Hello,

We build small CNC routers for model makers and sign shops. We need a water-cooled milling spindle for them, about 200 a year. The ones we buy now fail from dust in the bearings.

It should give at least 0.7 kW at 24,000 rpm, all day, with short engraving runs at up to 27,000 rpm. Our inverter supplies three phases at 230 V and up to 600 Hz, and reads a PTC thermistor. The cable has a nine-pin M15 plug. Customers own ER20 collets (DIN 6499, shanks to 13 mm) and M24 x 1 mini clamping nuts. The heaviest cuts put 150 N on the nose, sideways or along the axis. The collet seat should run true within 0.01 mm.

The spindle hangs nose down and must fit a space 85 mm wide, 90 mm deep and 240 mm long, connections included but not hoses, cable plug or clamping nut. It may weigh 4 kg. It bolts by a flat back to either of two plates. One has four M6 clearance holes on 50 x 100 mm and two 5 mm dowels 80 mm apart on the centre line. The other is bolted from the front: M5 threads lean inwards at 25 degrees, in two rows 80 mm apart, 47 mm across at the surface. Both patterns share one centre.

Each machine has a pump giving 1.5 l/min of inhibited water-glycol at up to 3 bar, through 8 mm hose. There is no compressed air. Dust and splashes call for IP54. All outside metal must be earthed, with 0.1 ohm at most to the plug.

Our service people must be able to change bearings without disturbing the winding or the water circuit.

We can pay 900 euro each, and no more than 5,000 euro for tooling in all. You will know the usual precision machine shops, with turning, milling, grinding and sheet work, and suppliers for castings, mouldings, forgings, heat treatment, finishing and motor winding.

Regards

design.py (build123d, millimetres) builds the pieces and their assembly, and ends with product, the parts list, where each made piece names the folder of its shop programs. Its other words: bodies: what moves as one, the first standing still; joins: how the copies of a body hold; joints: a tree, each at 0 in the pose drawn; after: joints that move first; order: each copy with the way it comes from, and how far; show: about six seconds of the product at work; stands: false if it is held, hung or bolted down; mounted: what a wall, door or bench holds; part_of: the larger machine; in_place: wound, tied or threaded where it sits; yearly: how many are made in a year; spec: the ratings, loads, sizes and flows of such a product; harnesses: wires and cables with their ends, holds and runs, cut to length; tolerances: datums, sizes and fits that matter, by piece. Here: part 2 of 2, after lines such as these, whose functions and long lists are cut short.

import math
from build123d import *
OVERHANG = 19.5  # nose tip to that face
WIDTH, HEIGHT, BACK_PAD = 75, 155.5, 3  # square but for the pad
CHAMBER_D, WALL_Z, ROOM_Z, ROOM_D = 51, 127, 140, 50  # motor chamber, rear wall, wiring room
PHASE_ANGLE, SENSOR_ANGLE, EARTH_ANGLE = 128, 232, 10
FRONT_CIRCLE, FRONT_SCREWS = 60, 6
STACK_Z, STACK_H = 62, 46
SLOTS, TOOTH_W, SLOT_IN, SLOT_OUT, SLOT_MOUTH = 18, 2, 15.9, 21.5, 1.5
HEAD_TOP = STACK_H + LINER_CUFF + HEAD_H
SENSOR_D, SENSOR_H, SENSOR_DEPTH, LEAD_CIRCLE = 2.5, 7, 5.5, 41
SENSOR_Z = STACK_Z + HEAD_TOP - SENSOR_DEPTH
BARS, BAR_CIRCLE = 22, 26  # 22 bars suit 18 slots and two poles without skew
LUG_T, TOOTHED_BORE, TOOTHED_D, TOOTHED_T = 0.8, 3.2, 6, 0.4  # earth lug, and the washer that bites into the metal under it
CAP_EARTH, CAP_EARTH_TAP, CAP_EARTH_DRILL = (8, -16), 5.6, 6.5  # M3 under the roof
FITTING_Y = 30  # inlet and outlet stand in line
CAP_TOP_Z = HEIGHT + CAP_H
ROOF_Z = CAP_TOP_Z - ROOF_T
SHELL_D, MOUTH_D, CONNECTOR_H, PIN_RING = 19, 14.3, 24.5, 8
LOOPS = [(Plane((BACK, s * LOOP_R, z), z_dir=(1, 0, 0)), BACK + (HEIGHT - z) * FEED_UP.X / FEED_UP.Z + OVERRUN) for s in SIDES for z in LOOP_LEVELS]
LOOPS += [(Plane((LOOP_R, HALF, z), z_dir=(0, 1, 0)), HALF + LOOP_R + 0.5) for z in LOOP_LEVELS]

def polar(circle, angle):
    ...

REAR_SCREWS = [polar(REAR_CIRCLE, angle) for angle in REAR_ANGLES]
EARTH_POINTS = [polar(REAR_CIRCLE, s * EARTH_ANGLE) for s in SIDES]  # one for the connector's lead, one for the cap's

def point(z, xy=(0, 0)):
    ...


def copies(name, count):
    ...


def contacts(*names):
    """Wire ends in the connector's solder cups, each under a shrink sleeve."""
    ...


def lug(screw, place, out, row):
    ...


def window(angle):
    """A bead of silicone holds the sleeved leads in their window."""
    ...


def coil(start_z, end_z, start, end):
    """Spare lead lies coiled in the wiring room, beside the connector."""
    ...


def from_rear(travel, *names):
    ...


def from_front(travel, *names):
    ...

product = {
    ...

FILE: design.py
    "harnesses": [  # the inverter has the fuses, limits the current and trips on the sensor
        # Motor and sensor leads are longer than the housing: they hang through their windows before the stator enters
        {"name": "Motor leads", "after": "@stator",
         "ends": {"socket": contacts("U", "V", "W"),
                  "motor": {"on": "Winding-1", "by": "lead", "at": point(STACK_Z + HEAD_TOP, polar(LEAD_CIRCLE, PHASE_ANGLE)),
                            "out": [0, 0, 1], "row": [*polar(2, PHASE_ANGLE + 90), 0], "pitch": 1.4}},
         "holds": window(PHASE_ANGLE),
         "runs": [{"cover": "grey sleeve",
                   "via": ["motor", 16, "window", 145, *coil(156, 149, 170, 650), "socket"]}],
         "wires": [[net, f"socket.{net}", f"motor.{k + 1}", f"0.5 mm2 {colour} PTFE 600 V", 3.3]
                   for k, (net, colour) in enumerate(zip("UVW", ("brown", "black", "grey")))]},
        {"name": "Sensor leads", "after": "@stator",
         "ends": {"socket": contacts("T1", "T2"),
                  "sensor": {"on": "Temperature sensor-1", "by": "lead", "at": point(SENSOR_Z + SENSOR_H, polar(LEAD_CIRCLE, SENSOR_ANGLE)),
                             "out": [0, 0, 1], "pitch": 1}},
         "holds": window(SENSOR_ANGLE),
         "runs": [{"cover": "blue sleeve",
                   "via": ["sensor", 14, "window", 145, *coil(148, 156, 290, 830), "socket"]}],
         "wires": [[f"PTC{k}", f"socket.T{k}", f"sensor.{k}", "AWG26 blue PTFE 600 V", 0.01] for k in (1, 2)]},
        {"name": "Earth lead", "after": "Earth washer-1",
         "ends": {"socket": contacts("PE"), "housing": lug("Earth screw-1", point(ROOM_Z + TOOTHED_T, EARTH_POINTS[0]), [*polar(2, -110), 0], 1)},
         "runs": [["housing", 70, point(148, (0, -14)), point(148, (-10, 0)), point(148, (2, 6)), "socket"]],
         "wires": [["PE", "socket.PE", "housing.1", "0.75 mm2 green-yellow PTFE 600 V"]]},
        {"name": "Cap earth lead", "after": "Earth washer-2",
         "ends": {"housing": lug("Earth screw-2", point(ROOM_Z + TOOTHED_T, EARTH_POINTS[1]), [*polar(2, 110), 0], 1),
                  "cap": lug("Cap earth screw-1", point(ROOF_Z - TOOTHED_T, CAP_EARTH), [-1, 0, 0], -1)},
         "runs": [["housing", 70, point(148, (0, 14)), point(153, (-13, 4)), "cap"]],
         "wires": [["PE", "housing.1", "cap.1", "0.75 mm2 green-yellow PTFE 600 V"]]},
    ],
    "order": [
        {"group": "cage rotor", "steps": [
            {"put": ["Rotor core-1"]}, from_rear(60, *copies("Cage bar", BARS)), from_front(10, "End ring-1"), from_rear(10, "End ring-2")]},
        {"group": "stator", "steps": [
            {"put": ["Stator core-1"]}, from_rear(55, *copies("Slot liner", SLOTS)), {"put": ["Winding-1"], "in_place": "wound"},
            from_rear(70, *copies("Slot wedge", SLOTS)), from_rear(10, "Temperature sensor-1")]},
        {"group": "shaft unit", "steps": [  # all that turns; balanced complete in its own bearings, and not taken apart again
            {"put": ["Shaft-1"]}, from_rear(95, "Balance ring-1"), from_rear(90, "@cage rotor"), from_rear(30, "Balance ring-2"),
            from_front(65, "Front bearing outer ring-2", "Front bearing inner ring-2"), from_front(55, "Inner spacer-1", "Outer spacer-1"),
            from_front(50, "Front bearing outer ring-1", "Front bearing inner ring-1"), from_rear(140, "Front carrier-1"),
            from_front(40, "Labyrinth outer ring-1"), from_front(40, "Labyrinth inner ring-1"), from_front(30, "Shaft nut-1"),
            from_rear(15, "Rear bearing outer ring-1", "Rear bearing inner ring-1"), from_rear(10, "Retainer-1"), from_rear(20, "Retainer screw-1")]},
        {"group": "cap", "steps": [
            {"put": ["Cap-1"]}, from_front(10, "Cap O-ring-1"), from_rear(5, "Connector O-ring-1"), from_rear(15, "Connector-1"),
            from_front(15, "Earth washer-3"), from_front(20, "Cap earth screw-1")]},
        {"put": ["Housing-1"]},
        # The plugged housing is tested at 6 bar while it is still empty
        *[{"put": [name], "from": list(mouth.z_dir), "travel": 10} for name, (mouth, _) in zip(copies("Coolant plug", len(LOOPS)), LOOPS)],
        from_rear(10, "Cap pin-1"), from_rear(35, "Rear carrier-1"), from_front(130, "@stator"), from_front(150, "@shaft unit"),
        from_front(30, "Front cover-1"), from_front(20, *copies("Front screw", FRONT_SCREWS)),
        from_rear(25, "Thrust washer-1"), from_rear(20, "Wave spring-1"),
        from_rear(20, "Bearing shield-1"), from_rear(30, *copies("Rear screw", len(REAR_SCREWS))),
        from_rear(20, *copies("Earth washer", 2)), from_rear(30, *copies("Earth screw", 2)),
        from_rear(5, *copies("Coolant O-ring", 2)), from_rear(15, "@cap"), from_rear(25, *copies("Cap screw", 4)),
        from_rear(10, "Fitting-1", "Release collar-1"), from_rear(10, "Fitting-2", "Release collar-2"),
    ],
    "show": [{"move": {"spindle": 1440}, "seconds": 6, "steady": True}],
    "spec": {
        "size": [WIDTH + BACK_PAD, WIDTH, OVERHANG + CAP_TOP_Z + CONNECTOR_H], "volts": 230, "watts": 800, "ip": 54,
        "grams": 3200,
        "mates": [["Shaft-1", "ER20M chuck"], ["Cap-1", "G1/8 port"], ["Fitting-1", "push-in 8"], ["Fitting-2", "push-in 8"], ["Housing-1", "M6"]],
        "loads": [{"joint": "spindle", "newton_metres": 0.32},
                  {"on": "Shaft-1", "newtons": 200, "way": [1, 0, 0], "at": [0, 0, 0]},
                  {"on": "Shaft-1", "newtons": 200, "way": [0, 0, 1], "at": [0, 0, 0]}],
        "flows": [{"of": "water", "bar": 3, "bore": 4.5,  # with glycol and an inhibitor for aluminium
                   "in": point(CAP_TOP_Z + 10, (0, -FITTING_Y)), "out": point(CAP_TOP_Z + 10, (0, FITTING_Y))}],
    },
}
